**Background**
We run trials of touch feedback with people who have lost a hand below the elbow, and we build and maintain our own equipment. We need a powered prosthetic left hand with force sensing, worn on a forearm socket. One hand must serve several volunteers in turn, each with a socket of their own.

**Goals**
- Power grasp of 35 N, spread over the four fingers; key grip of 7 N at the thumb's tip.
- Carry 1 kg by a handle in the hooked fingers, at worst on one finger; lift 0.3 kg on the index fingertip.
- Fingers close fully within 2 s and settle on uneven objects. The thumb serves key grip and opposed pinch.
- Grip force is reported for each finger.
- A grip holds when power fails, yet a bystander can free the held object by hand.
- Survive 50 N backward on one straight fingertip (a door pushed open) and a 10 N sideways knock at the thumb's tip.
- Our technicians change motors and worn parts with hand tools.

**Constraints**
- 20 a year; parts and assembly at most €8,000 each.
- Hand, socket and electrodes: 780 g.
- Wrist face to longest fingertip: 230 mm. Palm without digits: 115 mm wide, 50 mm thick.
- Supply from outside: 9 V, 5 A peak. Data by RS232. A control on the hand cuts motor power.
- The socket follows a scan of the stump and holds three surface electrodes, each with a backing of 32 x 21 mm and a gel contact of 24 x 13 mm. Nothing hard may stand proud of its inside.
- Indoor, dry use.

The maker is a general precision workshop with machining, sheet metal, printing, casting, moulding and electronics suppliers within reach.

**Design reasoning**

**What the grips ask of a finger**

I start with a digit of natural size: 40 mm from knuckle to outer joint and 53.5 mm on to the tip, with the soft pad 83.5 mm from the knuckle. The key grip then asks 7 N x 83.5 mm = 585 N mm at the thumb's knuckle. The 35 N grasp puts 8.75 N on each first link, 20 mm out: 175 N mm. The handle on one finger asks about 200 N mm, and 0.3 kg on the index fingertip about 250. The door push is the hard case for the structure: 50 N x 83.5 mm is nearly 4,200 N mm, backward.

A motor that gives such torques, 13 mm thick with gearhead and encoder, is 59 mm long. It doesn't fit a 40 mm link, and the stump fills the forearm. So the motors lie in the palm and pull tendons. A linkage could do the same, but it ties the outer joint to the knuckle. One tendon over both joints lets the outer link go on closing when the first one meets the object.

The tendon runs over radii of 7 mm at the knuckle and 4 mm further out, so 90° and 110° take 18.7 mm. The small pulley is only 11 tendon diameters across. Steel rope tires quickly there, so I use a 0.7 mm UHMWPE braid, good for 440 N at its knots. Torsion springs open the joints.

The door push ends on milled shoulders about 3 mm above the pin's axis, which puts 1,400 N on the 3 mm pin. An MF128 ball bearing, 12 mm across, bears only 274 N static. Two bronze bushes see 700 N / (3 x 2.05 mm) = 114 MPa, a third of what the bronze bears.

**Five bending digits in 82 mm**

The palm is 82 mm wide inside its side walls. A drive round a 13 mm motor takes 17 mm, so five side by side need 85 mm. Ring and little finger therefore share one drive. That also saves a gearmotor and a clutch, which the price aim welcomes. With a small motor to swing the thumb, the hand has five.

The shared drive is a screw, M4 x 0.7. Its 3.6° lead can't be driven backward, so it holds without power. A bronze slider on it carries two sprung plungers, one for each tendon, and either finger can stop while the other travels up to 5.5 mm of tendon further. The motor has a 16:1 gearhead and a 1:2 step-up to the screw. It pulls 46 N steadily and 100 N for a moment. Half of that, less friction in a sheath that bends 177°, gives the ring knuckle 50 N x 0.78 x 7 mm = 273 N mm. The grasp needs 175, and the spring up to 39. The steady pull would give only 126, so the motor squeezes briefly and the screw holds. The pull is halved only when both plungers have reached the floors of their pockets. If one finger stops clearly before the other, it takes up to 86 N, and the later one keeps its spring's 14 N at most.

A screw for every digit would be the simple answer, but no hand can pull a screw open, and with this gearing it falls short of the thumb's (585 + 19) / (7 mm x 0.77) = 112 N. So thumb, index and middle finger each get a capstan of 4.5 mm radius, driven through a 246:1 gearhead and a 25:33 spur pair. That gives 267 N an amp: 117 N for the thumb at 0.44 A, and 72 N for a finger at 0.27 A. The motor lies above the clutch, 29 mm from the floor to its back, which leaves room for the board within the 50 mm.

**Holding on, and letting go**

A capstan can be driven backward, so something has to lock it. A brake that current holds on fails the power-loss case. I choose a two-way roller clutch: a fixed hard ring, a cam on the shaft, four rollers, and an input whose prongs free the rollers before they turn the cam. The rollers bear 1.4 N m. Freeing the thumb's clutch takes 0.6 N m at worst, and opening has 0.75 A x 267 N/A x 4.5 mm = 0.9 N m. But the gearhead bears only 135 N x 4.5 mm = 0.61 N m for a moment, so the freeing torque must be measured before release; if it is higher, the thumb needs a stronger gearhead.

The lock must also yield to a bystander. The capstan grips its shaft by a tolerance ring that slips at 0.7 to 0.9 N m, or 155 to 200 N of tendon. That is a pull of 15 to 22 N on the pad, and it also protects clutch and tendon. Homing against Hall switches finds the count again.

**The thumb's swing**

The thumb swings 90° about an axis slanted 40° in the palm. Its tendon comes in along that axis and turns over an idler, so swinging doesn't pull it. The 10 mm motor gives 0.9 mN m x 256 x 0.6 = 0.14 N m. That places the thumb, and a fourth roller clutch takes the 0.25 N m of a grasp. A 10 N knock at the pad makes 10 x 104.5 mm = 1.05 N m. I let it go: a second tolerance ring slips at 0.5 to 0.7 N m, and the thumb swings aside, at worst onto a block on its bracket.

**Feeling the grip**

Each finger's sheath ends on a small steel beam in the knuckle base, so the beam carries the tendon's tension after the sheath's friction. It is 4.5 mm wide and 1.5 mm thick, and bends over 4 mm: 2.4 MPa a newton. A strain gauge reads it. There is no such beam in the thumb.

**Making twenty a year**

At this volume no casting or stamping die pays. Links, tip cores, housings and the thumb's carrier and bracket are milled from 7075. All five digits use the same link, core and soft tip, so a batch is 100 of each. The palm frame is a tray milled from 6061 plate. The clutch's ring and cam are bearing steel, turned, hardened and ground; the gears are hobbed. Bushes are turned from bronze. Soft tips are silicone, moulded over their cores, since 100 a year carry a simple mould; the soft palm cover needs a mould too, for only 20. Back cover and socket are sintered nylon, and the socket is drawn through seven ellipses, which each volunteer's scan has still to replace. Its recesses take the electrodes, and only their gel contacts stand proud inside.

Gearmotors, ball bearings, rollers, tolerance rings, magnets, gauges and electrodes are bought.

One controller lies under the back cover. Each drive has one harness for motor, encoder and its two Hall switches. The gauge leads climb grooves in the knuckle bases and pass under notches in the cover. Power and data leave through a clamp at the wrist.

**Building it and opening it again**

Each digit is built along its ready-made tendon, which goes in through slits and feed holes. The fingers are screwed to the frame, the swing unit follows, and the tendons are hooked into their drives over the open palm. Then come the soft palm cover, the thumb, controller, back cover and wrist. Four radial M3 screws hold the socket's 28 mm spigot in the wrist, so volunteers can change over.

For service, plugged holes in the palm cover reach the drives' screws. The link's pad and its backing peel off for a new tendon. The swing motor is bonded into its mount, and the two are changed together.

**Where it stands against the brief**

- Power grasp, 35 N: met, with the ring finger's drive at its momentary current, where ring and little finger stop together. On an uneven object the first of them presses with up to (86 N x 0.78 x 7 mm - 39 N mm) / 20 mm = 21.5 N and the later one with only about 2 N: the sum is still met, the even spread is missed. That stays open: the slider needs a rocker that shares the pull between both tendons.
- Key grip: not shown yet. I calculate 7.4 N when the thumb is straight and 7.1 N when its knuckle is shut, which leaves almost nothing for error. The gearhead bears 89 N of tendon for good, which is 5.5 N at the tip; above that the motor squeezes briefly and the clutch holds. The friction is to be tested; if it takes more, the thumb's capstan needs a smaller radius.
- Handle, 1 kg: met at the momentary current; 236 N mm with the spring, of 273 at the ring finger. Index fingertip, 0.3 kg: met, it gives about 5 N.
- Closing: 1.5 s for ring and little finger, 1.1 s for the others; met by calculation.
- Uneven objects: met, joint by joint and finger by finger; ring and little finger may differ by 5.5 mm of tendon.
- Thumb: its 90° swing serves key grip and opposed pinch; a round object asks a pad friction of about 0.5, to be tested.
- Force for each finger: tendon tension is read; how well it gives the grip force is to be tested. The thumb's force must be inferred from its motor current and the opposing fingers.
- Holding without power: met by calculation; the wedge locks from a friction of 0.075 and the traction grease gives 0.09 to 0.12, so no slicker grease may get in. Release by hand: met for thumb, index and middle finger; missed for ring and little finger, whose screw doesn't yield beyond what is left of the plungers' travel. Before any volunteer wears the hand, their drive needs a coupling between screw and tendons that holds its 100 N and yields when someone pulls the fingers harder; the slider and its travel fill the cradle, so room for it has still to be found, and the model below doesn't have it yet.
- Door push: to be tested. The thumb's gap breaks the frame's side wall, and I estimate 214 MPa in the 2 mm floor against a yield of 240, with the fingertip giving 9.5 mm. At the gap, the index sheath's trench leaves only 1.4 mm. The stress there must be worked out first, and the floor thickened if it yields; the palm's height has room for that.
- Thumb knock: met by slipping; a knock against the swing's stop is to be tested.
- Size: 208.5 mm long, palm about 104 mm wide and 45.2 mm thick; met.
- Mass: missed. I estimate 883 g, 13% over; the gearmotors alone are 166 g. The 103 g too many equal nearly three of the capstans' gearmotors, so I see no cheap cure and ask the buyers: may hand, socket and electrodes weigh 883 g, plus that coupling, the rocker and, if it is needed, a thicker floor?
- Supply: met; the motors take 2.95 A at most, and the electronics 0.11 A. RS232 and a stop switch on the little finger's side are in place.
- Dry indoor use: met; the joints are open slots without seals.
- Socket: it takes the three electrodes, and nothing hard stands proud inside: the gel does, by 0.6 mm at most, and the rivet ends below the surface; met. It doesn't follow a scan yet, and its fit on each stump is to be tested.
- Service with hand tools: provided for, to be tried by the technicians.
- Price: not costed; quotes and assembly hours have to show whether €8,000 is enough. The shared drive, the common digit parts and the absence of casting and stamping dies serve it.

design.py (build123d, millimetres) builds the pieces and their assembly, and ends with product, the parts list, where each made piece names the folder of its shop programs. Its other words: bodies: what moves as one, the first standing still; joins: how the copies of a body hold; joints: a tree, each at 0 in the pose drawn; flexible: thin and springy; stops: copies that meet at the end of a range; couples: gears, screws, belts and cables; springs: their two ends; cables: drawn only; order: each copy with the way it comes from, and how far; show: about six seconds of the product at work; stands: false if it is held, hung or bolted down; mounted: what a wall, door or bench holds; set: formed after fitting; prop: only held or worked on; carries: the load of its use; yearly: how many are made in a year; spec: the ratings, loads, sizes and flows of such a product; drives: what moves each axis; tools: tool points with their payload; harnesses: wires and cables with their ends, holds and runs, cut to length. Part 1 of 3:

FILE: design.py
import functools
import math
from typing import NamedTuple

from build123d import *


# Hand frame: origin in the wrist face, x toward the thumb, y toward the fingers, z out of the back.
HAND = Plane(origin=(0, 0, 57.5), x_dir=(0, 0, 1), z_dir=(1, 0, 0)).location
X, Y, Z = Vector(1, 0, 0), Vector(0, 1, 0), Vector(0, 0, 1)
PITCH = {1.6: 0.35, 2: 0.4, 3: 0.5, 4: 0.7}  # ISO 261 coarse; screws and sheath adjusters go in with medium threadlocker
LEAD_IN, END_PLAY = 0.3, 0.1
PRESS, BOND = 0.01, 0.04  # a bearing's seat is reamed so much under size, and a bonded seat has so much play; dowels are m6 in H7
TIGHT, RUNNING = 0.02, 0.03  # a pressed bush or spigot is turned so much over size; play in a plain bearing
# One traction grease, free of MoS2, graphite and PTFE, serves clutches, gears, bushes, open bearings and screw, so nothing slicker can reach a clutch


class Drilled(NamedTuple):
    """A hole from its mouth inward. kind: plain, flat (bottomed), bore (flat and to size), ream, tap or sink (the cone alone); sink: the mouth's 90 degree cone."""
    at: tuple
    along: Vector
    d: float
    depth: float
    kind: str = "plain"
    through: bool = False
    sink: float = 0


class Bush(NamedTuple):
    """A bronze bush, pressed into its seat up to its flange; z runs from the flange's outer face."""
    bore: float
    seat: float
    length: float
    flange_d: float
    flange_t: float
    tight: float = TIGHT


class SlipRing(NamedTuple):
    """A tolerance ring: a split, waved band of spring steel in a shaft's groove, squeezed by the bore round it. land: the shaft beyond the groove."""
    bore: float
    width: float
    land: float
    wave: float = 0.5

    def groove(self, end):
        """Its diameter, start and end, on a shaft that ends there."""
        return self.bore - 2 * self.wave, end - self.land - self.width - END_PLAY, end - self.land


class Coil(NamedTuple):
    """A joint's return spring; preload: the degrees by which it is wound up in the straight joint."""
    wire: float
    turns: int
    preload: float
    far_leg: float

    def radius(self):
        return LEG_SEAT - self.wire / 2

    def pitch(self):
        return self.wire + 0.02

    def far_x(self, bend):
        return COIL_X - self.pitch() * (self.turns + bend / 360)


def both(half):
    return -half, half


def point(place, *at):
    return (place * Pos(*at)).position


def way(place, along):
    return point(place, along) - place.position


def facing(at, along):
    """The place whose z points along the given way."""
    return Plane(origin=at, z_dir=along).location


# ---- Digits: x across, y along, z out of the back; each piece's origin is on its near pin
LINK_L, TIP_L = 40, 53.5
KNUCKLE_RANGE, OUTER_RANGE, SWING_RANGE = 90, 110, 90
KNUCKLES = {"index": (33, 112, -4), "middle": (11.5, 115, 0), "ring": (-11.5, 111, 10), "little": (-33.5, 106, 11)}  # x, y, fan
PINCH_KNUCKLE, PINCH_MIDDLE, PINCH_OUTER, PINCH_THUMB, SWING_POSE = 57, 68, 16, 13.5, 80
PINCH_THUMB_OUTER = PINCH_THUMB * OUTER_RANGE / KNUCKLE_RANGE
POSE = {"index": (PINCH_KNUCKLE, PINCH_OUTER), "middle": (PINCH_MIDDLE, PINCH_OUTER), "ring": (0, 0), "little": (0, 0), "thumb": (PINCH_THUMB, PINCH_THUMB_OUTER)}
DIGITS = list(POSE)
HALF = 8  # half the width and height of a link
BACK_R, BELLY_R = 5, 3
SLOT, EAR, FORK = 3.5, 5.5, 5.6  # half widths; 0.1 side play between ear and cheek
KNUCKLE_STOP, OUTER_STOP = 7, 5  # from the pin to the faces that meet when the digit is straight
OUTER_EAR_R, STOP_GAP = 6, 0.1
MITRE = ((3, 0), (12.5, -7.5))  # the face under the tip core that meets the link when the outer joint is shut
NOSE_BEVEL, CHIN_RELIEF = 0.4, 1.6
ROOF = (13, LINK_L - 8)
SIDE_SLIT, SIDE_SLIT_Z = (9, 1.6, 1), 1  # length, width, depth
COLLAR, CORE_FORK = 12.5, 6.7
CORE_SLOT = ((CORE_FORK, 4.8), (8, HALF))
CORE_BELLY, CORE_BELLY_R = -5.6, 4  # the metal stays inside the soft tip's outline
BONE = [(COLLAR, 4), (27, 4), (45, -1.5), (44, -6), (26, -2.5), (COLLAR, -3.5)]
BONE_HALF = 2.5
PAD_L, PAD_W, PAD_T, PAD_Y, PAD_SEAT, BACKING_T = 17, 13, 1.5, 20, -6.8, 0.6
HOLLOW = (10, 19)
PIN_D, PIN_HEAD_D, PIN_HEAD_H = 3, 4.4, 0.7
PIN_SHANK_D, PIN_CLIP_AT = PIN_D - 0.01, HALF + 0.05
NOSE_D = 4
FERRULE_D, FERRULE_L, FERRULE_SEAT_D, KNOT_L = 2, 1.5, 2.1, 2
CLIP_GROOVE_D, CLIP_D, CLIP_T, CLIP_END = 1.9, 4.5, 0.5, 1.55  # DIN 6799 1.9
# Tendon: pre-stretched, low-creep UHMWPE braid, 800 N, and 440 N at its stopper knots. Sheath: flat steel coil lined with PTFE, friction 0.08.
# Each is made up and proof-loaded on the bench, with its sheath and a ferrule ahead of each knot; it is laid in through slits, and a feed hole passes the ferrule
TENDON_D, SHEATH_D, SHEATH_SEAT_D = 0.7, 1.5, 1.6
TENDON_SLIT, SEAT_SLIT, FEED_HOLE_D = 1, 0.8, 2.4  # the narrower slit leaves more seat for the sheaths of the capstans
TENDON_X, LANE = 2, 0.75  # where it enters and ends, and the step to its second pass round a pulley
KNUCKLE_R, OUTER_R = 7, 4  # pulleys, 20 and 11 cords across, where the braid asks 8: a pinch at the pad loads the knuckle 1.8 times as much as the outer joint
GROOVE_X, PULLEY_W, PULLEY_GROOVE, PULLEY_HUB_D = TENDON_X + LANE / 2, 2.1, 2 * LANE, 10.3  # the fully wound spring closes to 10.6
BUSH_BORE, BUSH_D, BUSH_HALF = PIN_D + 0.06, NOSE_D + TIGHT, SLOT - END_PLAY / 2
COIL_X, COIL_LEG, LEG_SEAT = 0.85, 10, 6.35
# Springs of music wire, 2,360 MPa, which a shut joint stresses to half of that at most
KNUCKLE_COIL = Coil(0.7, 5, 85, 16)  # 0.225 N mm a degree: 19 N mm when straight, against 12 N mm of a finger's weight, and 39 when shut
PINCH_COIL = Coil(0.7, 5, 66, COIL_LEG)  # outer joints of index and middle finger: the knuckle leads, and 10 N of tendon shut the finger
WRAP_COIL = Coil(0.6, 6, 110, COIL_LEG)  # the other outer joints, 0.1 N mm a degree: they close in step with their knuckles, from 2.7 to 5.6 N
PINCH_FINGERS = ("index", "middle")
FLANGE_Y, FLANGE_Z, WEB_Y = (-14, -9), (-10, 18), -7.9
RIM_GAP = 0.3  # from a pulley's rim to the wall behind it: a slack tendon can't leave its groove
KNUCKLE_RIM_D, OUTER_RIM_D = 2 * (-WEB_Y - RIM_GAP), 2 * (CORE_FORK - RIM_GAP)
# The tendon leaves the outer pulley toward the back of the collar, where its ferrule sinks onto a shoulder
ANCHOR_ANGLE, ANCHOR_SHOULDER, ANCHOR_MOUTH = 55, 8.3, 13.4
ANCHOR = Rot(ANCHOR_ANGLE, 0, 0) * Pos(TENDON_X, 0, -OUTER_R)
COLLAR_SCREW = (-0.2, 10.3, 7.3)
BEAM_X, BEAM_W, BEAM_T, BEAM_ROOT = (-6.5, 4.5), 4.5, 1.5, -2  # 2.4 MPa a newton: it yields at 400 N, and a slipping capstan passes 235 at most
LEAD_GROOVE, LEAD_DEPTH, LEAD_WINDOW = 2.5, 2.8, 9
BASE_SCREWS, BASE_DOWEL = [(-4, -KNUCKLE_R), (4, 6)], (-4, KNUCKLE_R)
# Soft tip: y, half width, belly, back
TIP_ROWS = [(COLLAR, 8.3, -8, 8.3), (17, 8.1, -7.6, 8.1), (22, 7.5, -6.7, 7.8), (27, 7.3, -6.6, 7.5), (32, 7.7, -8.4, 6.7), (37, 8.1, -10.4, 5.3),
            (41.5, 8.1, -11.7, 3.7), (45.5, 7.8, -12.3, 2.2), (49.2, 6.6, -12.1, 0.2), (51.8, 4.6, -10.8, -2.2), (53.1, 2.4, -9, -4.5), (TIP_L, 0.8, -7.6, -6.1)]
TIP_PAD = (0, 43.5, -12)
NAIL = Plane(origin=(0, 40.5, -2)).rotated((-20, 0, 0))
NAIL_W, NAIL_L, NAIL_DEPTH, DIMPLE_D, DIMPLE_PITCH, DIMPLE_DEPTH, DIMPLES_AT = 10, 14, 0.5, 1, 2, 0.3, -1.5
CUTICLE, CUTICLE_AT = (8, 1.2, 0.3), -8  # a ridge behind the nail: length, width, height
CREASE_Y, CREASE_W, CREASE_DEPTH = 27.5, 1, 0.5  # round the belly, where a finger's last joint would be

# 50 N backward on a straight fingertip put 1,400 N on the knuckle: 115 MPa in its two bushes, a third of what the bronze bears
JOINT_BUSH = Bush(PIN_D + RUNNING, 4.5, EAR - SLOT + END_PLAY / 2, 6, 0.5)
SHAFT_BEARING = (8, 12, 2.5, 13.2)  # MF128, 274 N static: bore, outside, width, flange
SCREW_BEARING = (3, 6, 2.5, 7.2)  # MF63
NECK_BEARING = (4, 8, 2, 0)  # MR84
THRUST_BEARING = (4, 10, 4)  # F4-10M, 660 N static
BEARING_LIP = 0.6

# ---- Palm
PALM_HALF, WALL, FRONT_WALL, REAR_WALL = 42.6, 1.6, 3, 5
SOLE, FLOOR, RIM, REAR_TOP, CROWN = -11, -9, 14, 24, 33
REAR_X = (-39, 11)
CORNER_R, CUTTER_R = 8, 3.2
# The thumb's gap breaks the side wall, so the floor carries index and middle finger past it, and is lightened only under the slider
FLOOR_POCKET, FLOOR_LEFT = ((-31, 43), (17, 42)), 0.8  # centre, size
WHEEL_POCKET = (15, 12.9)  # in the floor behind each capstan housing
PALM_COVER_T, PALM_SKIN, PALM_EDGE_R, SEAM, COVER_WALL = 1.2, 1, 2, 0.5, 1.3
SIDE_SEAM, SIDE_SEAM_L = 1.6, 62  # the seam is wider from the wrist to the stop switch
SHEATH_TRENCH, TRENCH_DEPTH = ((30, 58), 38), 0.6  # centre, length: the index sheath passes under the swing's clutch
DRIVER_HOLE_D = 2.5  # in the rear wall, in line with each finger screw
KEY_HOLE_D, PLUG_D = 4.6, 5  # plugged holes over the drives' screws: a drive comes out with the palm cover on
SWITCH_AT, SWITCH_D, SWITCH_RECESS_D, SWITCH_RECESS, SWITCH_WINDOW = (-PALM_HALF, 78, 4), 8, 15, 0.4, (22, 16)
BOARD_Z, BOARD_T, STANDOFF_D = 22, 1.2, 3.8
BOARD_OUTLINE = [(-9, 9), (29, 9), (29, 18), (40, 18), (40, 27), (37, 30), (37, 55), (23, 55), (23, 65), (37, 65), (37, 74), (-36, 74),
                 (-36, 65), (-21, 65), (-21, 55), (-36, 55), (-36, 25), (-9, 25)]
BOARD_POSTS = [(-4, 11.8), (36.5, 22), (-1.25, 62), (16.05, 52)]
SOCKETS = {**{name: (-32.2 + 10.7 * k, 70.7) for k, name in enumerate(("little gauge", "middle", "ring gauge", "index", "middle gauge", "thumb", "index gauge"))},
           "slider": (-28.6, 51.7), "swing": (29.8, 51.7), "stop": (-17.7, 60)}  # JST SH, side entry
COVER_POSTS = [(-26, 84), (37, 80), (-15, 10), (35.5, 11)]
COVER_DENT, DENT_R, DENT_DEPTH = (-38, 69.5), 7, 0.45  # a shallow round dent over the little finger's side
# Back cover: a point of its rim, and the matching point of its flat crown
COVER_PLAN = [((-20, -0.3), (-12, 26)), ((0, -0.3), (0, 26)), ((20, -0.3), (10, 26)), ((35, 0.2), (17, 27)), ((42.5, 6), (20, 29)), ((44.5, 19), (22, 33)),
              ((52, 32), (26, 38)), ((59, 44), (29, 44)), ((53, 54), (27, 50)), ((45, 64), (23, 57)), ((44, 78), (21, 64)), ((43.6, 91), (20, 69)),
              ((39.5, 97), (18, 72)), ((26, 98.3), (13, 73)), ((11, 100.6), (6, 74)), ((-3, 97.9), (-1, 73)), ((-18, 95), (-9, 71)), ((-32, 91.9), (-16, 69)),
              ((-41, 89.3), (-20, 67)), ((-43.9, 81), (-22, 63)), ((-44, 62), (-22, 55)), ((-44, 42), (-22, 45)), ((-44, 22), (-22, 35)), ((-43, 6), (-21, 29)),
              ((-35, 0.2), (-18, 27))]
# Its sections: share of the way in, share of the height
COVER_LEVELS = [(0, 0), (0.014, 0.238), (0.075, 0.46), (0.184, 0.646), (0.326, 0.784), (0.486, 0.88), (0.654, 0.944), (0.826, 0.982), (1, 1)]
NOTCH_W, NOTCH_TOP = 13, 25
POWER_X, POWER_D, INLET_Y, DATA_X, DATA_D = -21.8, 5, 33.5, -31.4, 3.5
CLAMP_X, CLAMP_H, CLAMP_SCREWS, CLAMP_SQUEEZE = (-39, -13.5), 4, (-36.2, -16.4), 0.95

# ---- Capstan drives: origin on the capstan's axis in the housing's rear face
DRIVE_Z = -1
CAPSTANS = {"middle": (-9.9, 26), "index": (7.4, 20.5), "thumb": (24.7, 15)}
MODULE, MOTOR_TEETH, GEAR_TEETH, GEAR_W, BACKLASH, HUB_D, HUB_L = 0.5, 25, 33, 3, 0.04, 8.4, 3.2
CAPSTAN_CENTRES = MODULE * (MOTOR_TEETH + GEAR_TEETH) / 2
HOUSING_HALF, HOUSING_L, HOUSING_TOP, PLATE_T, BLOCK_L = 8.5, 19.3, 9, 2, 13
FOOT = FLOOR - DRIVE_Z
MOTOR_D, MOTOR_BOSS_D, MOTOR_SCREW_X, MOTOR_SHAFT_D, FLAT = 13, 6, 5, 3, 0.4
CAPSTAN_SHAFT_L, SLIDER_SHAFT_L = 14, 11
CAPSTAN_MOTOR, SLIDER_MOTOR, SWING_MOTOR = (22, 31, 6), (17, 31, 6), (18, 16, 6)  # lengths of gearhead, motor, encoder
CAPSTAN_R, DRUM_D, DRUM_L, DRUM_GROOVE_AT, DRUM_GROOVE = 4.5, 14, 3.5, 1.5, 0.9
DRUM_Y = BLOCK_L + BEARING_LIP
DEAD_WRAP, HALL_SLOT = 50, 9
DRUM_OPEN = 180 + DEAD_WRAP
# The tendon curves out of its groove along a channel in the drum's face, to its ferrule on a shoulder; both are laid in from the front
HOOK_R, HOOK_ARC, HOOK_W, HOOK_POCKET = 2, 135, 1.2, (3, FERRULE_L + KNOT_L + 0.3)
HOOK = Pos(CAPSTAN_R - HOOK_R, 0, DRUM_GROOVE_AT)
HOOK_END = HOOK * Rot(0, 0, HOOK_ARC) * Pos(HOOK_R, 0, 0)
OUTLET, OUTLET_SEAT = (HOUSING_HALF, DRUM_Y + DRUM_GROOVE_AT, -CAPSTAN_R), 1.6  # under the drum
# The capstan's sleeve runs in the bearings and grips the cam shaft by a tolerance ring, selected to slip at 0.7 to 0.9 N m: 155 to 200 N at the drum.
# So 15 to 22 N on its pad pull a locked digit open, with or without power, and a harder push ends on the joints' stops. Homing finds the count again.
CAPSTAN_SLIP = SlipRing(6, 8, 1.4)
GEAR_Y, SHAFT_SHOULDER, SHAFT_END, SHOULDER_D = -9, 1.2, 12.2, 8.8
SLEEVE_L, DRUM_SHOULDER = DRUM_Y - SHAFT_SHOULDER, 0.3  # the shaft is pressed in until it meets the sleeve, so the balls take none of that force
HUB_END = GEAR_W + HUB_L
# A bush right beside the motor's gear takes the tooth force, 48 N in a finger's grip and 90 at most; a third of it is left to the gearhead.
# The spurs turn at 46 rpm; the thumb's grip presses their flanks with 800 MPa, and the tempered steel bears 1,000 for a million grips
GEAR_BUSH = Bush(MOTOR_SHAFT_D + RUNNING, MOTOR_BOSS_D, 3, 6.8, 0.5)
SNOUT_Y, SNOUT_Z, MOTOR_SCREW_Y = GEAR_Y + GEAR_W + 0.2 + GEAR_BUSH.flange_t, 9.5, PLATE_T - 3
RING_BORE, RING_D, RING_L, RING_FLANGE, RING_FLANGE_T, RING_SCREW = 10, 12.8, 5.8, 15.4, 3.5, 5.7
RING_SEAT_D, RING_SPIGOT = 13.5, 0.6
# The wedge locks from a friction of 0.075, and the traction grease gives 0.09 to 0.12. The rollers bear 1.4 N m at 4,000 MPa; the tolerance rings pass 0.9 at most
ROLLER_D, ROLLER_L, ROLLER_ANGLE, WEDGE_ANGLE = 2, 6, 30, 8
# A prong meets its roller after 4.5 degrees and has pushed it 0.5 mm out of its wedge when the tongue meets the cam after 11.7
CAM_Y, CAM_HALF, CAM_NOTCH, CAM_WAIST = (-5.9, 0.4), 2.6, 2.4, 1.7
NOTCH_END = CAM_Y[1] - CAM_NOTCH / 2 - END_PLAY
PRONG_R, PRONG_ANGLE, PRONG_L, TONGUE_W, TONGUE_R = (3.6, 4.8), 41, 4.9, 1.3, 1.9
# A hairpin of strip lies along each pair of rollers and fills the room between cam and ring, so it can neither tip nor leave their crests.
# It goes in nose first and presses them with 0.1 N
STRIP_T, STRIP_W, STRIP_R, STRIP_TAIL = 0.05, 1.8, 0.4, 2.8
STRIP_SPREAD, STRIP_TUCK, STRIP_FREE = 13, 4, 11  # degrees: of each leg, of its tail, and by which the free nose stands wider
MAGNET_D, MAGNET_T, MAGNET_R = 2, 1, 5.4
HALL_LEAD = 2  # a 7 mT switch trips so far before the magnet is over it
STROKE = math.radians(KNUCKLE_R * KNUCKLE_RANGE + OUTER_R * OUTER_RANGE)
CAPSTAN_TURN = math.degrees(STROKE / CAPSTAN_R)
TAKE_UP = 2  # a capstan needs no adjuster: at homing it winds in so much slack, and counts from there
CAPSTAN_SPAN = math.degrees((STROKE + TAKE_UP) / CAPSTAN_R)
ADJUSTER_L, ADJUSTER_HEAD, ADJUSTER_HEAD_D, ADJUSTER_FLATS, ADJUSTER_OUT = 4, 2, 4.5, 4, 1
HOUSING_FEET = [(x, 7.8) for x in both(6.6)]
HALL_T, HALL_SCREWS = 0.8, [(-6.5, 5.7), (6.5, 5.7)]
PULL_PER_AMP = 7.1 * 246 * 0.6 * GEAR_TEETH / MOTOR_TEETH * 0.87 / CAPSTAN_R  # mN m an amp; gearhead and its efficiency; spurs, with bush and clutch: 267 N
# Each bridge chops its motor's current at the first figure, which the winding bears for good. For a moment it allows the second:
# on a capstan only to open, which frees the clutch; on slider and swing when the processor asks
AMP_LIMITS = {"middle": (0.27, 0.54), "index": (0.27, 0.54), "thumb": (0.44, 0.75), "slider": (0.45, 0.95), "swing": (0.12, 0.17)}

# ---- Slider drive of ring and little finger: origin on the screw's axis in the rear face
SLIDER_AT = (-31.7, 16, DRIVE_Z)
WHEEL_TEETH, PINION_TEETH, WHEEL_Y = 34, 17, -8
SLIDER_CENTRES = MODULE * (WHEEL_TEETH + PINION_TEETH) / 2
CRADLE_X, CRADLE_L, CRADLE_WALL, CRADLE_BED, CRADLE_TOP = (-9, 10.8), 54, 4, -6.3, 6
CRADLE_WINDOW = (12.6, 42)
CRADLE_FEET = [(x, y) for x in (-6.8, 6.8) for y in (CRADLE_WALL / 2, CRADLE_L - CRADLE_WALL / 2)]
SLIDER_HALF, SLIDER_Z, SLIDER_L, SLIDER_NUT, SLIDER_BELLY, KEEL_W = 8.7, (-6, 4.5), 20, 8, -3.3, 4.4
SLIDER_SPARE = 0.5  # from where a Hall switch trips to the wall; 25 mm lie between the switches, for 18.7 of tendon and 5.5 of plunger
SLIDER_Y = CRADLE_L - CRADLE_WALL - SLIDER_L - SLIDER_SPARE
POCKET_X, POCKET_D, POCKET_L, KEEPER_Y = 5.4, 5, 19, 1.5
PLUNGER_HEAD, PLUNGER_TRAVEL, PLUNGER_STEM_D, PLUNGER_SEAT = 1.5, 5.5, 3.1, 4  # an empty finger pulls 7.3 N; the spring gives from 8 to 14 N, then the stem bears on the pocket's floor
PLUNGER_L = POCKET_L - KEEPER_Y - 1 - PLUNGER_TRAVEL
GUIDE_AT, GUIDE_D, GUIDE_L, SCREW_D = (-3.6, -4.4), 2, 53, 4
GUIDE_SLOT_TOP = GUIDE_AT[1] + GUIDE_D / 2 + 0.1
THRUST_SEAT, NECK_SEAT, COLLAR_D = 0.5, 3, 7
COLLAR_Y, SCREW_END, SCREW_CENTRE_D = (WHEEL_Y + GEAR_W, THRUST_SEAT - THRUST_BEARING[2]), CRADLE_L - SCREW_BEARING[2] + BEARING_LIP - 0.3, 1.2
SCREW_CLIP_AT = CRADLE_L + BEARING_LIP + 0.05
SLIDER_MAGNET, CRADLE_HALL_Z = (13, 2.6), 3.8
SLIDER_SPRING = (0.56, 4.8, POCKET_L - KEEPER_Y - 1 - PLUNGER_HEAD)  # wire, outside, fitted length

# ---- Thumb swing: origin on the swing axis (its y) in the thumb's middle
SWING_AT, SWING_SLANT = (42, 50, 0), 40
SWING = Pos(SWING_AT) * Rot(0, 0, SWING_SLANT)
THUMB_REACH = 21  # the opposed thumb can lie flat on the palm
# The carrier's hub: x toward the thumb, z along the swing axis toward the wrist. The tendon comes in on that axis, so the swing neither bends its sheath nor pulls it
HUB = Plane(origin=(TENDON_X, -THUMB_REACH, 0), x_dir=Y, z_dir=Z).location
GAP_HALF, SPINE_X, SPINE_TOP, BRACKET_Y, BRACKET_TOP = 8.5, (-13, -9.8), 3, (-13, 17), 11
CLUTCH_WALL, ARCH_Y, ARCH_TOP = (6.5, 9.5), (3, 11.5), -7.2  # the clutch's screws end 0.5 inside this wall, and 0.65 or more from the carrier
HUB_R, HUB_Z = 8.5, (0.15 - CLUTCH_WALL[0], GAP_HALF - 0.15)
# A block on the bracket ends the swing both ways: the carrier's heel lands on its top, the carrier's flank on its side
ANVIL_X, ANVIL_Y, ANVIL_TOP = -6, (-4.3, 2.3), -3
CLUTCH_SEAT = CLUTCH_WALL[1] - 1.2
# The gate leaves the trunnion bush's seat open, so that bush is bonded with anaerobic retaining compound
TRUNNION_BUSH, CLUTCH_BUSH = Bush(7, 9, 3.6, 10.4, 0.6, -BOND), Bush(8, 10, 2.4, 13, 0.5, 0.035)
TRUNNION_END, TRUNNION_BORE, TRUNNION_FLOOR, TRUNNION_GATE = GAP_HALF - END_PLAY + TRUNNION_BUSH.length, 5, 8.4, TRUNNION_BUSH.bore + 0.2
SHEATH_STOP, STOP_SEAT = Bush(0.9, FEED_HOLE_D, 2, 4, 0.6, -BOND), 1.4  # rides on the thumb's tendon, and is set in its feed hole with threadlocker
STOP_AT = TRUNNION_FLOOR + SHEATH_STOP.flange_t
IDLER_R, IDLER_Z, IDLER_D, IDLER_W, IDLER_PIN_D, IDLER_PIN_L = 4, 3, 9.2, 2, 2.5, 4.5
# The carrier grips its shaft by a tolerance ring that slips at 0.5 to 0.7 N m: twice a grasp's torque, and half of what the clutch bears.
# A harder knock swings the thumb aside, at worst onto the bracket's block
SWING_SLIP, SWING_SPIGOT_L = SlipRing(8, 3, 0.6), 4
SWING_JOURNAL_D, SWING_SHAFT_END = CLUTCH_BUSH.bore - 2 * RUNNING, CLUTCH_WALL[1] + HUB_Z[0] + SWING_SPIGOT_L  # pressed in, the bush loses half of the journal's play
SWING_MOTOR_D, SWING_SHAFT_D, SWING_SHAFT_L = 10, 2, 2.6
INPUT_L, INPUT_HUB_D, INPUT_HUB_L = 2.4, 7, 0.6
MOUNT_Y, MOUNT_BAR, MOUNT_D, MOUNT_L = CLUTCH_WALL[1] + RING_FLANGE_T, (19.6, 5, 6.1), 13, 11.5
MOUNT_LIP, MOUNT_LIP_D = (4.5, 5.1), 8
BRACKET_FEET = [(-8, -11.2), (5.5, -11.2), (-11.4, 14.3)]
SWING_MAGNETS = [(110, 6), (180, 2)]  # open, shut: angle from the thumb, and place along the hub
SWING_HALL_LEAD = 1.1  # each switch lies so far beyond its magnet at the stop: even a 12 mT one trips first

# ---- Wrist and socket: z along the forearm toward the elbow, x up
WRIST_Z, WRIST_BEND = 7, 25
WRIST = Pos(0, 0, WRIST_Z) * Rot(90 - WRIST_BEND, 0, 0)
WRIST_D, WRIST_L, WRIST_FLOOR, SPIGOT_D, SPIGOT_L, WRIST_SEAT = 34, 22, 11, 28, 8, 5.5
WRIST_SCREWS, WRIST_DOWEL = [(x, WRIST_Z + z) for x in (-6, 6) for z in (2.5, 11)], (0, WRIST_Z - 9)
ADAPTER_D, ADAPTER_L, ADAPTER_BORE, ADAPTER_GROOVES = 34, 14, 19, (5, 10)
ADAPTER_HOLLOW, ADAPTER_FLOOR = 28, 2.5
RADIAL_ANGLES = (45, 135, 225, 315)
SOCKET_WALL, SOCKET_EDGE_R = (2, 3.4), 3  # the wall thickens from wrist to elbow
# z, centre x, half height, half width: it flares into the crook and over the elbow's point, and narrows behind the condyles
SOCKET_ROWS = [(WRIST_L + 0.5, -1, 24, 23), (55, -3, 24, 24), (90, -5, 28, 27), (125, -5.5, 34.5, 31), (160, -3.5, 40.5, 35), (200, 2, 47, 36), (245, 9, 58, 34)]
# Angle from the top, z: low in the crook, a wing over each condyle. It is trimmed square to the wall and rounded right over, most on the skin's side
BRIM = [(0, 150), (28, 155), (48, 170), (45, 189), (34, 205), (31, 222), (47, 235), (82, 237), (120, 230), (152, 220), (180, 216)]
BRIM_SKIN_R, BRIM_OUTER_R = 2, 0.6
# A recess in the wall over each muscle group: distance along the socket, angle from the top, radius of its floor, and the wall's lean and skew there
WINDOW, WINDOWS, WINDOW_CURVE = (40, 28), [(168, 134, 38.2, 2, -12), (168, -134, 38.2, 2, 12), (190, 85, 35, 0, 2)], 46
ELECTRODE, ELECTRODE_STUD = (32, 21, 1.5), (8, 2.5)
CONTACT, CONTACT_EDGE_R = (24, 13, 2), 1  # only this soft, rounded gel pad reaches the skin, 0.6 proud of the wall at most
RIVET, RIVET_D, RIVET_HEAD = facing((-15.3, 31.4, 220), (-0.28, 0.95, 0.09)), 3, (5.2, 1.8)  # DIN 660, in the outer wing
RIVET_GRIP, RIVET_SINK = 1.6, 0.8  # its inner end is set into a countersink and stays 0.6 under the skin side
FRUIT, FRUIT_R, FRUIT_H, FRUIT_LIFT = Pos(40.3, 111.7, -75) * Rot(-58, -11, 0), 29.5, 21.5, 120

# ---- Holes
EAR_SEAT = EAR + END_PLAY / 2 - JOINT_BUSH.flange_t


def ear_holes(y):
    """One reamed bore through both ears, with a seat for a bush's flange at each end."""
    mouth = JOINT_BUSH.seat + LEAD_IN
    return [*[Drilled((side * EAR, y, 0), -side * X, JOINT_BUSH.flange_d + 0.5, EAR - EAR_SEAT, "flat") for side in (-1, 1)],
            Drilled((EAR_SEAT, y, 0), -X, JOINT_BUSH.seat, EAR_SEAT + EAR, "ream", True, mouth), Drilled((-EAR_SEAT, y, 0), X, JOINT_BUSH.seat, 1, "sink", sink=mouth)]


PIN_HOLES = [Drilled((HALF, 0, 0), -X, PIN_D, 2 * HALF, "ream", True), Drilled((-HALF, 0, 0), X, 5, PIN_HEAD_H, "flat"),
             Drilled((PIN_HEAD_H - HALF, 0, 0), X, PIN_D, 1, "sink", sink=PIN_D + LEAD_IN)]
LEG_HOLE = Drilled((COIL_X, WEB_Y, LEG_SEAT - 0.5), -Y, 1, COIL_LEG + WEB_Y + 0.4)
BASE_HOLES = [*ear_holes(0), LEG_HOLE,
              *[Drilled((x, FLANGE_Y[0], z), Y, 2, 5.6, "tap") for x, z in BASE_SCREWS], Drilled((BASE_DOWEL[0], FLANGE_Y[0], BASE_DOWEL[1]), Y, 2, 3.5, "ream")]
LINK_HOLES = [*PIN_HOLES, *ear_holes(LINK_L)]
ANCHOR_SEAT = Drilled(tuple(point(ANCHOR, 0, ANCHOR_MOUTH, 0)), way(ANCHOR, -Y), FERRULE_SEAT_D, ANCHOR_MOUTH - ANCHOR_SHOULDER, "flat")
ANCHOR_SLIT = [tuple(point(ANCHOR, 0, y, -TENDON_SLIT / 2))[1:] for y in (0, ANCHOR_MOUTH)]  # y, z: the floor of the slit from the fork into that seat
CORE_HOLES = [*PIN_HOLES, Drilled((WRAP_COIL.far_x(0), CORE_FORK, LEG_SEAT - 0.6), Y, 1.2, COIL_LEG - CORE_FORK + 0.6),
              Drilled((*COLLAR_SCREW[:2], HALF), -Z, 3.4, HALF - COLLAR_SCREW[2], "flat"), Drilled(COLLAR_SCREW, -Z, 1.6, 3.6, "tap"),
              *[Drilled((BONE_HALF, y, z), -X, 2.5, 2 * BONE_HALF, through=True) for y, z in ((19, 0.5), (27, 0.7), (37, -1.8))]]
IDLER_PLACE = HUB * facing((IDLER_R, 0, IDLER_Z), Y)
IDLER_FLOOR = -IDLER_W / 2 - END_PLAY
IDLER_SPAN = Vector(THUMB_REACH - IDLER_R, IDLER_Z)
THUMB_LEAD = math.degrees(math.atan(IDLER_SPAN.Y / IDLER_SPAN.X) + math.asin((KNUCKLE_R - IDLER_R) / IDLER_SPAN.length))  # the tendon's slope from idler to knuckle pulley
THUMB_ENTRY = Rot(-THUMB_LEAD, 0, 0) * Pos(TENDON_X, 0, -KNUCKLE_R)
CARRIER_MAGNETS = [Drilled(tuple(point(HUB * Rot(0, 0, angle), HUB_R, 0, z)), way(HUB * Rot(0, 0, angle), -X), MAGNET_D + 0.1, MAGNET_T, "flat") for angle, z in SWING_MAGNETS]
FEED_ASIDE = 0.2  # the slanted feed hole stays clear of the floor of the idler's pocket
CARRIER_HOLES = [*ear_holes(0), LEG_HOLE, *CARRIER_MAGNETS, Drilled(tuple(point(THUMB_ENTRY, -FEED_ASIDE, -5.5, 0.6)), way(THUMB_ENTRY, -Y), FEED_HOLE_D, 10, through=True),
                 Drilled(tuple(point(IDLER_PLACE, 0, 0, HUB_R)), X, IDLER_D + 2 * RIM_GAP, HUB_R - IDLER_FLOOR, "flat"),
                 Drilled(tuple(point(IDLER_PLACE, 0, 0, IDLER_FLOOR)), X, IDLER_PIN_D, IDLER_FLOOR - ANVIL_X, "ream", True),
                 Drilled(tuple(point(HUB, 0, 0, TRUNNION_END)), -Z, TRUNNION_BORE, TRUNNION_END - TRUNNION_FLOOR, "flat"),
                 Drilled(tuple(point(HUB, 0, 0, TRUNNION_FLOOR)), -Z, FEED_HOLE_D, TRUNNION_FLOOR - IDLER_Z - 1, "flat"),
                 Drilled(tuple(point(HUB, 0, 0, HUB_Z[0])), Z, SWING_SLIP.bore, SWING_SPIGOT_L + END_PLAY, "bore", sink=SWING_SLIP.bore + LEAD_IN)]
RING_SCREWS = [(x, y) for x in (-RING_SCREW, RING_SCREW) for y in (-RING_SCREW, RING_SCREW)]
RING_HOLES = [Drilled((x, y, 0), -Z, 1.8, RING_FLANGE_T, through=True) for x, y in RING_SCREWS]
TRUNNION_SHOULDER = TRUNNION_BUSH.flange_t - TRUNNION_END
BRACKET_HOLES = [Drilled((0, BRACKET_Y[0], 0), Y, TRUNNION_BUSH.flange_d + 0.6, TRUNNION_SHOULDER - BRACKET_Y[0], "flat"),
                 Drilled((0, -GAP_HALF, 0), -Y, TRUNNION_BUSH.seat, -GAP_HALF - TRUNNION_SHOULDER, "ream", True),
                 Drilled((0, CLUTCH_WALL[1], 0), -Y, RING_SEAT_D, CLUTCH_WALL[1] - CLUTCH_SEAT, "bore"),
                 Drilled((0, CLUTCH_SEAT, 0), -Y, CLUTCH_BUSH.seat, CLUTCH_SEAT - CLUTCH_WALL[0], "ream", True),
                 *[Drilled((x, CLUTCH_WALL[1], z), -Y, 1.6, CLUTCH_WALL[1] - CLUTCH_WALL[0], "tap", True) for x, z in RING_SCREWS],
                 *[Drilled((x, y, FLOOR), Z, 2, 3.8, "tap") for x, y in BRACKET_FEET],
                 *[Drilled((x, BRACKET_FEET[0][1], BRACKET_TOP), -Z, 1.6, 3.8, "tap") for x, _ in HALL_SCREWS]]
MOUNT_HOLES = [Drilled((0, 0, MOUNT_L), -Z, SWING_MOTOR_D + BOND, MOUNT_L - MOUNT_LIP[1], "bore", sink=SWING_MOTOR_D + 2 * LEAD_IN),
               Drilled((0, 0, MOUNT_LIP[1]), -Z, MOUNT_LIP_D, MOUNT_LIP[1] - MOUNT_LIP[0], through=True),
               *[Drilled((at, at, 0), Z, 1.8, MOUNT_BAR[2], through=True) for at in both(RING_SCREW)]]
BEARING_SEAT = SHAFT_SHOULDER + BEARING_LIP
HOUSING_HOLES = [Drilled((0, 0, 0), Y, RING_SEAT_D, BEARING_SEAT, "bore"), Drilled((0, BEARING_SEAT, 0), Y, SHAFT_BEARING[1] - PRESS, BLOCK_L - BEARING_SEAT, "ream", True),
                 Drilled((0, SNOUT_Y, CAPSTAN_CENTRES), Y, MOTOR_BOSS_D, PLATE_T - SNOUT_Y, "ream", True),
                 *[Drilled((x, SNOUT_Y, CAPSTAN_CENTRES), Y, 3.3, MOTOR_SCREW_Y - SNOUT_Y, "flat") for x in both(MOTOR_SCREW_X)],
                 *[Drilled((x, MOTOR_SCREW_Y, CAPSTAN_CENTRES), Y, 1.8, PLATE_T - MOTOR_SCREW_Y, through=True) for x in both(MOTOR_SCREW_X)],
                 *[Drilled((x, 0, z), Y, 1.6, 3.2, "tap") for x, z in RING_SCREWS], *[Drilled((x, HOUSING_L, z), -Y, 1.6, 3.8, "tap") for x, z in HALL_SCREWS],
                 *[Drilled((x, y, FOOT), Z, 2, 3.8, "tap") for x, y in HOUSING_FEET],
                 Drilled(OUTLET, -X, SHEATH_SEAT_D, OUTLET_SEAT, "flat")]
HUB_SCREW = Drilled((HUB_D / 2, 0, GEAR_W + 1.3), -X, 2, 3.2, "tap", True)
DRUM_MAGNET = Drilled(tuple(X.rotate(Axis.Z, -CAPSTAN_SPAN / 2 - DEAD_WRAP) * MAGNET_R + Z * DRUM_L), -Z, MAGNET_D + 0.1, MAGNET_T, "flat")
DRUM_BORE = Drilled((0, 0, -SLEEVE_L), Z, CAPSTAN_SLIP.bore, SHAFT_END - SHAFT_SHOULDER + LEAD_IN, "ream", sink=CAPSTAN_SLIP.bore + 2 * LEAD_IN)
CRADLE_HOLES = [Drilled((0, CRADLE_L - CRADLE_WALL, 0), Y, SCREW_BEARING[1] - PRESS, CRADLE_WALL, "ream", True),
                Drilled((0, 0, 0), Y, THRUST_BEARING[1] + 0.1, THRUST_SEAT, "flat"), Drilled((0, 0, 0), Y, NECK_BEARING[1], NECK_SEAT, "bore"),
                Drilled((0, 0, 0), Y, NECK_BEARING[1] - 1, CRADLE_WALL, through=True),
                Drilled((0, 0, SLIDER_CENTRES), Y, MOTOR_BOSS_D, CRADLE_WALL, "ream", True),
                *[Drilled((x, 0, SLIDER_CENTRES), Y, 1.8, CRADLE_WALL, through=True) for x in (-MOTOR_SCREW_X, MOTOR_SCREW_X)],
                Drilled((GUIDE_AT[0], 0, GUIDE_AT[1]), Y, GUIDE_D, CRADLE_WALL, "ream", True), Drilled((GUIDE_AT[0], CRADLE_L, GUIDE_AT[1]), -Y, GUIDE_D + 0.1, CRADLE_WALL, through=True),
                *[Drilled((x, CRADLE_L, 0), -Y, 3, CRADLE_WALL, "tap", True) for x in (-POCKET_X, POCKET_X)],
                *[Drilled((x, y, FOOT), Z, 2, 3.8, "tap") for x, y in CRADLE_FEET],
                *[Drilled((CRADLE_X[1], y, CRADLE_HALL_Z), -X, 1.6, 3.8, "tap") for _, y in CRADLE_FEET[:2]]]
SLIDER_MAGNET_HOLE = Drilled((SLIDER_HALF, *SLIDER_MAGNET), -X, MAGNET_D + 0.1, MAGNET_T, "flat")
SLIDER_HOLES = [Drilled((0, 0, 0), Y, 4.3, SLIDER_L - SLIDER_NUT, "flat"), Drilled((0, SLIDER_L, 0), -Y, SCREW_D, SLIDER_NUT, "tap", True), SLIDER_MAGNET_HOLE,
                *[hole for x in (-POCKET_X, POCKET_X) for hole in (Drilled((x, 0, 0), Y, POCKET_D, POCKET_L, "flat"), Drilled((x, SLIDER_L, 0), -Y, FEED_HOLE_D, SLIDER_L - POCKET_L, through=True),
                                                                  Drilled((x, KEEPER_Y, SLIDER_Z[1]), -Z, 2, SLIDER_Z[1], "ream", True))]]
CLAMP_HOLES = [Drilled((x, 0, CLAMP_H), -Z, 2.2, CLAMP_H, through=True, sink=4.5) for x in CLAMP_SCREWS]
RADIALS = [X.rotate(Axis.Z, angle) for angle in RADIAL_ANGLES]
ADAPTER_HOLES = [Drilled(tuple(out * SPIGOT_D / 2 - Z * SPIGOT_L / 2), -out, 3, (SPIGOT_D - ADAPTER_BORE) / 2 + 1.2, "tap", True) for out in RADIALS]


def knuckle(digit):
    if digit == "thumb":
        return SWING * Rot(0, SWING_POSE, 0) * Plane(origin=(THUMB_REACH, 0, TENDON_X), x_dir=-Z, z_dir=-Y).location
    x, y, fan = KNUCKLES[digit]
    return Pos(x, y, 0) * Rot(0, 0, fan)


def driver_hole(finger, x, z):
    head, along = point(knuckle(finger), x, 0, z), way(knuckle(finger), Y)
    return Drilled(tuple(head - along * (head.Y / along.Y + 0.3)), along, DRIVER_HOLE_D, REAR_WALL + 1, through=True)


IN_WRIST = WRIST.inverse()
WRIST_HOLES = [*[Drilled(tuple(point(IN_WRIST, x, 0, z)), way(IN_WRIST, -Y), 3.4, WRIST_SEAT, through=True) for x, z in WRIST_SCREWS],
               Drilled(tuple(point(IN_WRIST, WRIST_DOWEL[0], 0, WRIST_DOWEL[1])), way(IN_WRIST, -Y), 2, 3.5, "ream"),
               *[Drilled(tuple(point(IN_WRIST, x, -WRIST_SEAT - 10, z)), way(IN_WRIST, Y), 6, 10, "flat") for x, z in WRIST_SCREWS],
               *[Drilled(tuple(out * WRIST_D / 2 + Z * (WRIST_L - SPIGOT_L / 2)), -out, 3.4, 3.5, through=True, sink=6.7) for out in RADIALS]]
FLOOR_SCREWS = {"swing": [tuple(point(SWING, x, y, 0))[:2] for x, y in BRACKET_FEET], "slider": [(SLIDER_AT[0] + x, SLIDER_AT[1] + y) for x, y in CRADLE_FEET],
                **{digit: [(at[0] + x, at[1] + y) for x, y in HOUSING_FEET] for digit, at in CAPSTANS.items()}, "posts": BOARD_POSTS + COVER_POSTS}
PLUGS = [FLOOR_SCREWS["swing"][2], *[at for group in ("slider", *CAPSTANS) for at in FLOOR_SCREWS[group]]]
FRAME_HOLES = [*[Drilled((x, y, SOLE), Z, 2.2, FLOOR - SOLE, through=True, sink=4.5) for group in FLOOR_SCREWS.values() for x, y in group],
               *[Drilled(tuple(point(knuckle(finger), x, FLANGE_Y[0], z)), way(knuckle(finger), -Y), d, FRONT_WALL + 0.5, through=True, sink=sink) for finger in KNUCKLES
                 for (x, z), d, sink in ((BASE_SCREWS[0], 2.2, 0), (BASE_SCREWS[1], 2.2, 0), (BASE_DOWEL, 2.1, 0), ((TENDON_X, -KNUCKLE_R), FEED_HOLE_D, FEED_HOLE_D + 1))],
               *[driver_hole(finger, *at) for finger in KNUCKLES for at in BASE_SCREWS],
               *[Drilled((x, 0, z), Y, 3, REAR_WALL, "tap", True) for x, z in WRIST_SCREWS], Drilled((WRIST_DOWEL[0], 0, WRIST_DOWEL[1]), Y, 2.1, REAR_WALL, through=True),
               *[Drilled((x, REAR_WALL / 2, REAR_TOP), -Z, 2, 4.8, "tap") for x in CLAMP_SCREWS],
               Drilled(SWITCH_AT, X, SWITCH_RECESS_D, SWITCH_RECESS, "flat"), Drilled(SWITCH_AT, X, SWITCH_D, WALL, through=True)]

FROM_BASE = (Align.CENTER, Align.CENTER, Align.MIN)


# ---- Features that many pieces share
def drill(holes):
    for hole in holes:
        with Locations(facing(hole.at, hole.along)):
            Cylinder(hole.d / 2, hole.depth, align=FROM_BASE, mode=Mode.SUBTRACT)
            if hole.sink:
                Cone(hole.sink / 2, hole.d / 2 - 0.1, (hole.sink - hole.d) / 2 + 0.1, align=FROM_BASE, mode=Mode.SUBTRACT)
            if hole.kind in ("tap", "ream") and not hole.through:
                Cylinder(pilot(hole)[0] / 2, pilot(hole)[1], align=FROM_BASE, mode=Mode.SUBTRACT)


def pilot(hole):
    """Diameter and depth of the drilled hole under a tap or reamer."""
    return (hole.d - PITCH[hole.d], hole.depth + 2 * PITCH[hole.d]) if hole.kind == "tap" else (round(hole.d - 0.2, 1), hole.depth + 0.6)


def block(xs, ys, zs, mode=Mode.ADD):
    with Locations((min(xs), min(ys), min(zs))):
        Box(*(abs(b - a) for a, b in (xs, ys, zs)), align=Align.MIN, mode=mode)


def rod(d, start, end, mode=Mode.ADD):
    with Locations((0, 0, start)):
        Cylinder(d / 2, end - start, align=FROM_BASE, mode=mode)


def turned(profile):
    """Revolves the (radius, z) outline about z."""
    with BuildSketch(Plane.XZ) as half_section:
        Polygon(*profile, align=None)
    revolve(half_section.sketch, Axis.Z)


def across(y):
    """The sketch plane at y whose axes are x and z; it faces -y."""
    return Plane.XZ.offset(-y)


def corners(sketch, places):
    return [sketch.vertices().sort_by_distance((x, y, 0))[0] for x, y in places]


def bevel_noses(y):
    """Leads the cheeks of the next piece over a pair of ears that end at y."""
    with BuildSketch() as wedges:
        Polygon((EAR - 2 * NOSE_BEVEL, y + NOSE_BEVEL), (EAR + NOSE_BEVEL, y - 2 * NOSE_BEVEL), (EAR + NOSE_BEVEL, y + NOSE_BEVEL), align=None)
        mirror(about=Plane.YZ)
    extrude(wedges.sketch, HALF, both=True, mode=Mode.SUBTRACT)


def knuckle_ears(chin):
    """Two ears on a web, with the flat on which the straight link stops, and below them the chin on which the bent link stops."""
    radius, rise = KNUCKLE_STOP - STOP_GAP, math.sqrt(HALF ** 2 - KNUCKLE_STOP ** 2)
    with BuildSketch(Plane.YZ) as side:
        with BuildLine():
            Polyline((0, HALF), (FLANGE_Y[1], HALF), (FLANGE_Y[1], chin), (PAD_SEAT, chin), (PAD_SEAT, -radius))
            CenterArc((PAD_SEAT + CHIN_RELIEF, -radius), CHIN_RELIEF, 180, -180)
            Line((PAD_SEAT + 2 * CHIN_RELIEF, -radius), (0, -radius))
            RadiusArc((0, -radius), (radius, 0), -radius)
            Polyline((radius, 0), (KNUCKLE_STOP, 1), (KNUCKLE_STOP, rise))
            RadiusArc((KNUCKLE_STOP, rise), (0, HALF), -HALF)
        make_face()
    extrude(side.sketch, EAR, both=True)
    block(both(SLOT), (WEB_Y, HALF), (chin, HALF), Mode.SUBTRACT)
    bevel_noses(KNUCKLE_STOP)


def link_section(start, end, belly=-HALF, belly_r=BELLY_R):
    """Trims to the rounded section of a digit."""
    with BuildSketch(across(end)) as section:
        with Locations((0, belly)):
            Rectangle(2 * HALF, HALF - belly, align=(Align.CENTER, Align.MIN))
        fillet(section.vertices().group_by(Axis.Y)[-1], BACK_R)
        fillet(section.vertices().group_by(Axis.Y)[0], belly_r)
    extrude(section.sketch, end - start, mode=Mode.INTERSECT)


def flanged_bush(size):
    with BuildPart() as bush:
        rod(size.seat + size.tight, 0, size.length)
        chamfer(bush.edges().sort_by(Axis.Z)[-1], 0.15)
        rod(size.flange_d, 0, size.flange_t)
        rod(size.bore, 0, size.length, Mode.SUBTRACT)
    return bush.part


def flatted_bore(d, length):
    """Broached to the section of a gearhead's shaft, so the whole flat carries the torque."""
    with BuildSketch() as section:
        Circle(d / 2)
        split(bisect_by=Plane.YZ.offset(d / 2 - FLAT), keep=Keep.BOTTOM)
    extrude(section.sketch, length, dir=Z, mode=Mode.SUBTRACT)


def slip_spigot(ring, d, start, end):
    """A shaft's end, with the groove of its tolerance ring."""
    groove_d, near, far = ring.groove(end)
    turned([(0, start), (d / 2, start), (d / 2, near), (groove_d / 2, near), (groove_d / 2, far), (d / 2, far), (d / 2, end - 0.2), (d / 2 - 0.2, end), (0, end)])


def teeth(count):
    """Involute spur teeth, 20 degrees, one of them on +x."""
    pitch_r, pressure = MODULE * count / 2, math.radians(20)
    base_r, root_r, tip_r = pitch_r * math.cos(pressure), pitch_r - 1.25 * MODULE, pitch_r + MODULE
    involute = lambda angle: math.tan(angle) - angle
    half = lambda r: (math.pi * MODULE / 2 - BACKLASH) / (2 * pitch_r) + involute(pressure) - involute(math.acos(min(base_r / r, 1)))
    radii = [root_r + (tip_r - root_r) * k / 5 for k in range(6)]
    flank = lambda k, side: [(r * math.cos(math.tau * k / count + side * half(r)), r * math.sin(math.tau * k / count + side * half(r))) for r in radii]
    with BuildSketch() as outline:
        with BuildLine():
            for k in range(count):
                Spline(*flank(k, -1))
                RadiusArc(flank(k, -1)[-1], flank(k, 1)[-1], -tip_r)
                Spline(*flank(k, 1)[::-1])
                RadiusArc(flank(k, 1)[0], flank(k + 1, -1)[0], -root_r)
        make_face()
    extrude(outline.sketch, GEAR_W, dir=Z)

# ---- Digits
def make_knuckle_base():
    back = FLANGE_Y[0]
    with BuildPart() as base:
        block(both(HALF), FLANGE_Y, FLANGE_Z)
        fillet(base.edges().filter_by(Axis.X).group_by(Axis.Y)[-1].sort_by(Axis.Z)[-1], 2)
        knuckle_ears(FLANGE_Z[0])
        # Seat of the sensor beam, and room for it to bend
        for start, depth in ((BEAM_X[0] - 0.1, BEAM_T), (BEAM_ROOT, LEAD_DEPTH)):
            with BuildSketch(across(back + depth)):
                with Locations(((start + BEAM_X[1] + 0.3) / 2, -KNUCKLE_R)):
                    RectangleRounded(BEAM_X[1] + 0.3 - start, BEAM_W + 0.3, 1.1)
            extrude(amount=depth, mode=Mode.SUBTRACT)
        # The gauge's lead climbs a groove that opens to the front above the ears
        for start, depth in ((-KNUCKLE_R, LEAD_DEPTH), (LEAD_WINDOW, FLANGE_Y[1] - back)):
            with BuildSketch(across(back + depth)):
                with Locations((0, start + 15)):
                    SlotOverall(30, LEAD_GROOVE, rotation=90)
            extrude(amount=depth, mode=Mode.SUBTRACT)
        # The tendon is laid in from the belly
        block([TENDON_X + x for x in both(TENDON_SLIT / 2)], (back, WEB_Y), (FLANGE_Z[0], TENDON_SLIT / 2 - KNUCKLE_R), Mode.SUBTRACT)
        drill(BASE_HOLES)
    return base.part


def make_sensor_beam():
    with BuildPart() as beam:
        with BuildSketch():
            with Locations((sum(BEAM_X) / 2, 0)):
                RectangleRounded(BEAM_X[1] - BEAM_X[0], BEAM_W, 1.2)
            with Locations((BASE_SCREWS[0][0], 0)):
                Circle(1.1, mode=Mode.SUBTRACT)
            SlotCenterPoint((BEAM_X[1], 0), (TENDON_X, 0), SEAT_SLIT, mode=Mode.SUBTRACT)  # across the base's slit: the two shut the tendon in
        extrude(amount=BEAM_T)
    return beam.part


def make_first_link():
    inner, outer = (Vector(LINK_L, 0) + Vector(at).rotate(Axis.Z, -OUTER_RANGE) for at in MITRE)
    with BuildPart() as link:
        with BuildSketch(Plane.YZ) as side:
            Circle(HALF)
            Polygon((0, -HALF), (outer.X, -HALF), outer, inner, (LINK_L, OUTER_EAR_R), (LINK_L - OUTER_STOP, HALF), (0, HALF), align=None)
            with Locations((LINK_L, 0)):
                Circle(OUTER_EAR_R)
            fillet(corners(side, [(LINK_L - OUTER_STOP, -OUTER_STOP)]), 2.1)
        extrude(amount=HALF, both=True)
        link_section(-HALF - 1, LINK_L + HALF)
        block(both(FORK), (-HALF, KNUCKLE_STOP), both(HALF), Mode.SUBTRACT)
        for side in (-1, 1):
            block((side * EAR, side * HALF), (LINK_L - OUTER_STOP, LINK_L + HALF), both(HALF), Mode.SUBTRACT)
            with BuildSketch(Plane.YZ.offset(side * HALF)):
                with Locations((LINK_L - OUTER_STOP, SIDE_SLIT_Z)):
                    SlotOverall(2 * SIDE_SLIT[0], SIDE_SLIT[1])
            extrude(amount=-side * SIDE_SLIT[2], mode=Mode.SUBTRACT)
        # A channel for the tendon; the spring legs press on its roof
        block(both(SLOT), (0, ROOF[0]), both(HALF), Mode.SUBTRACT)
        block(both(SLOT), ROOF, (-HALF, LEG_SEAT), Mode.SUBTRACT)
        block(both(SLOT), (ROOF[1], LINK_L + HALF), both(HALF), Mode.SUBTRACT)
        with BuildSketch(Plane.XY.offset(LEG_SEAT)):
            with Locations((0, PAD_Y)):
                RectangleRounded(*HOLLOW, CUTTER_R)
        extrude(amount=-2 * HALF, mode=Mode.SUBTRACT)
        block(both(PAD_W / 2), (-HALF, LINK_L - OUTER_EAR_R), (-HALF, PAD_SEAT), Mode.SUBTRACT)
        bevel_noses(LINK_L + OUTER_EAR_R)
        drill(LINK_HOLES)
    return link.part


def pad_sheet(thickness):
    with BuildPart() as pad:
        with BuildSketch():
            RectangleRounded(PAD_W - 0.2, PAD_L, 1)
        extrude(amount=thickness)
    return pad.part


def make_link_pad():
    return pad_sheet(PAD_T)


def make_pad_backing():
    """Closes the link's hollow under the whole pad; the grip presses it into its rebate. Its silicone glue peels off for a change of tendon."""
    return pad_sheet(BACKING_T)


def core_blank():
    """Cheeks and collar before the fork is cut."""
    radius = OUTER_STOP - STOP_GAP
    with BuildPart() as blank:
        with BuildSketch(Plane.YZ) as side:
            Circle(radius)
            Polygon((-radius, 0), *MITRE, (COLLAR, HALF), (-OUTER_STOP, HALF), (-OUTER_STOP, 1), align=None)
            fillet(corners(side, [(radius, -1.5)]), 2.1)
        extrude(amount=HALF, both=True)
        link_section(-HALF, COLLAR + 1, CORE_BELLY, CORE_BELLY_R)
    return blank.part


def make_tip_core():
    with BuildPart() as core:
        add(core_blank())
        block(both(FORK), (-HALF, CORE_FORK), both(HALF), Mode.SUBTRACT)
        with BuildSketch(Plane.YZ):
            Polygon(*CORE_SLOT, (CORE_FORK, HALF), align=None)
        extrude(amount=SLOT, both=True, mode=Mode.SUBTRACT)
        with BuildSketch(Plane.YZ) as bone:
            Polygon(*BONE[::-1], align=None)
            fillet(corners(bone, BONE[1:5]), 2.1)
        extrude(amount=BONE_HALF, both=True)
        with Locations(ANCHOR):
            block(both(TENDON_SLIT / 2), (0, ANCHOR_MOUTH), (-TENDON_SLIT / 2, HALF), Mode.SUBTRACT)
        drill([*CORE_HOLES, ANCHOR_SEAT])
    return core.part


def tip_skin(sunk=0):
    with BuildPart() as skin:
        for y, half, belly, back in TIP_ROWS:
            with BuildSketch(across(y)):
                with Locations((0, (belly + back) / 2 - sunk)):
                    Ellipse(half, (back - belly) / 2)
        loft()
    return skin.part


def make_soft_tip():
    skin, bed, dimple_bed, crest, crease_bed = map(tip_skin, (0, NAIL_DEPTH, NAIL_DEPTH + DIMPLE_DEPTH, -CUTICLE[2], -CREASE_DEPTH))
    core = make_tip_core()
    with BuildPart() as nail:
        with BuildSketch(NAIL) as outline:
            Rectangle(NAIL_W, NAIL_L)
            fillet(outline.vertices().group_by(Axis.Y)[-1], 4.5)
            fillet(outline.vertices().group_by(Axis.Y)[0], 2.5)
        extrude(amount=10)
        add(bed, mode=Mode.SUBTRACT)
    with BuildPart() as dimples:
        with BuildSketch(NAIL):
            with Locations((0, DIMPLES_AT)), GridLocations(DIMPLE_PITCH, DIMPLE_PITCH, 3, 4):
                Circle(DIMPLE_D / 2)
        extrude(amount=10)
        add(dimple_bed, mode=Mode.SUBTRACT)
    with BuildPart() as cuticle:
        with BuildSketch(NAIL):
            with Locations((0, CUTICLE_AT)):
                SlotOverall(*CUTICLE[:2])
        extrude(amount=10)
        add(crest, mode=Mode.INTERSECT)
    with BuildPart() as crease:
        block(both(2 * HALF), [CREASE_Y + y for y in both(CREASE_W / 2)], (-2 * HALF, -2))
        add(crease_bed, mode=Mode.SUBTRACT)
    with BuildPart() as tip:
        add([skin, cuticle.part])
        for cut in (nail.part, dimples.part, crease.part, core):
            add(cut, mode=Mode.SUBTRACT)
    return tip.part


def clip_end(radius, z, sign):
    """Outline of a shaft's end from the face that its E-clip bears on outward."""
    steps = [(radius, 0), (CLIP_GROOVE_D / 2, 0), (CLIP_GROOVE_D / 2, CLIP_T + 0.05), (radius, CLIP_T + 0.05), (radius, CLIP_END - 0.2), (radius - 0.2, CLIP_END), (0, CLIP_END)]
    return [(r, z + sign * along) for r, along in steps]


def make_joint_pin():
    radius = PIN_SHANK_D / 2
    with BuildPart() as pin:
        turned([(0, -HALF), (PIN_HEAD_D / 2 - 0.2, -HALF), (PIN_HEAD_D / 2, 0.2 - HALF), (PIN_HEAD_D / 2, PIN_HEAD_H - HALF),
                (radius, PIN_HEAD_H - HALF), *clip_end(radius, PIN_CLIP_AT, 1)])
    return pin.part


def joint_pulley(radius, rim_d):
    """Its hub is the arbor of the joint's spring."""
    with BuildPart() as pulley:
        rod(PULLEY_HUB_D, 0.2 - SLOT, GROOVE_X)
        rod(rim_d, GROOVE_X - PULLEY_W / 2, GROOVE_X + PULLEY_W / 2)
        with BuildSketch(Plane.XZ):
            with Locations((radius - TENDON_D / 2, GROOVE_X)):
                Rectangle(rim_d, PULLEY_GROOVE, align=(Align.MIN, Align.CENTER))
        revolve(axis=Axis.Z, mode=Mode.SUBTRACT)
        rod(NOSE_D, -SLOT, SLOT, Mode.SUBTRACT)
    return pulley.part


def make_joint_bush():
    return flanged_bush(JOINT_BUSH)


def make_pulley_bush():
    with BuildPart() as bush:
        rod(BUSH_D, -BUSH_HALF, BUSH_HALF)
        chamfer(bush.edges().filter_by(GeomType.CIRCLE), 0.15)
        rod(BUSH_BORE, -BUSH_HALF, BUSH_HALF, Mode.SUBTRACT)
    return bush.part


def make_knuckle_pulley():
    return joint_pulley(KNUCKLE_R, KNUCKLE_RIM_D)


def make_outer_pulley():
    return joint_pulley(OUTER_R, OUTER_RIM_D)


def torsion_spring(bend, coil):
    far_x, radius = coil.far_x(bend), coil.radius()
    with BuildPart() as spring:
        with BuildSketch():
            with Locations(((COIL_X + far_x) / 2, -radius)):
                SlotCenterToCenter(COIL_X - far_x, coil.pitch())
        revolve(axis=Axis.X)
        with Locations(facing((COIL_X, 0, radius), -Y)):
            Cylinder(coil.wire / 2, COIL_LEG, align=FROM_BASE)
        with Locations(Rot(-bend, 0, 0) * facing((far_x, 0, radius), Y)):
            Cylinder(coil.wire / 2, coil.far_leg, align=FROM_BASE)
    return spring.part


def make_knuckle_spring():
    return torsion_spring(0, KNUCKLE_COIL)


def make_knuckle_spring_bent():
    return torsion_spring(PINCH_KNUCKLE, KNUCKLE_COIL)


def make_middle_spring_bent():
    return torsion_spring(PINCH_MIDDLE, KNUCKLE_COIL)


def make_thumb_spring_bent():
    return torsion_spring(PINCH_THUMB, KNUCKLE_COIL)
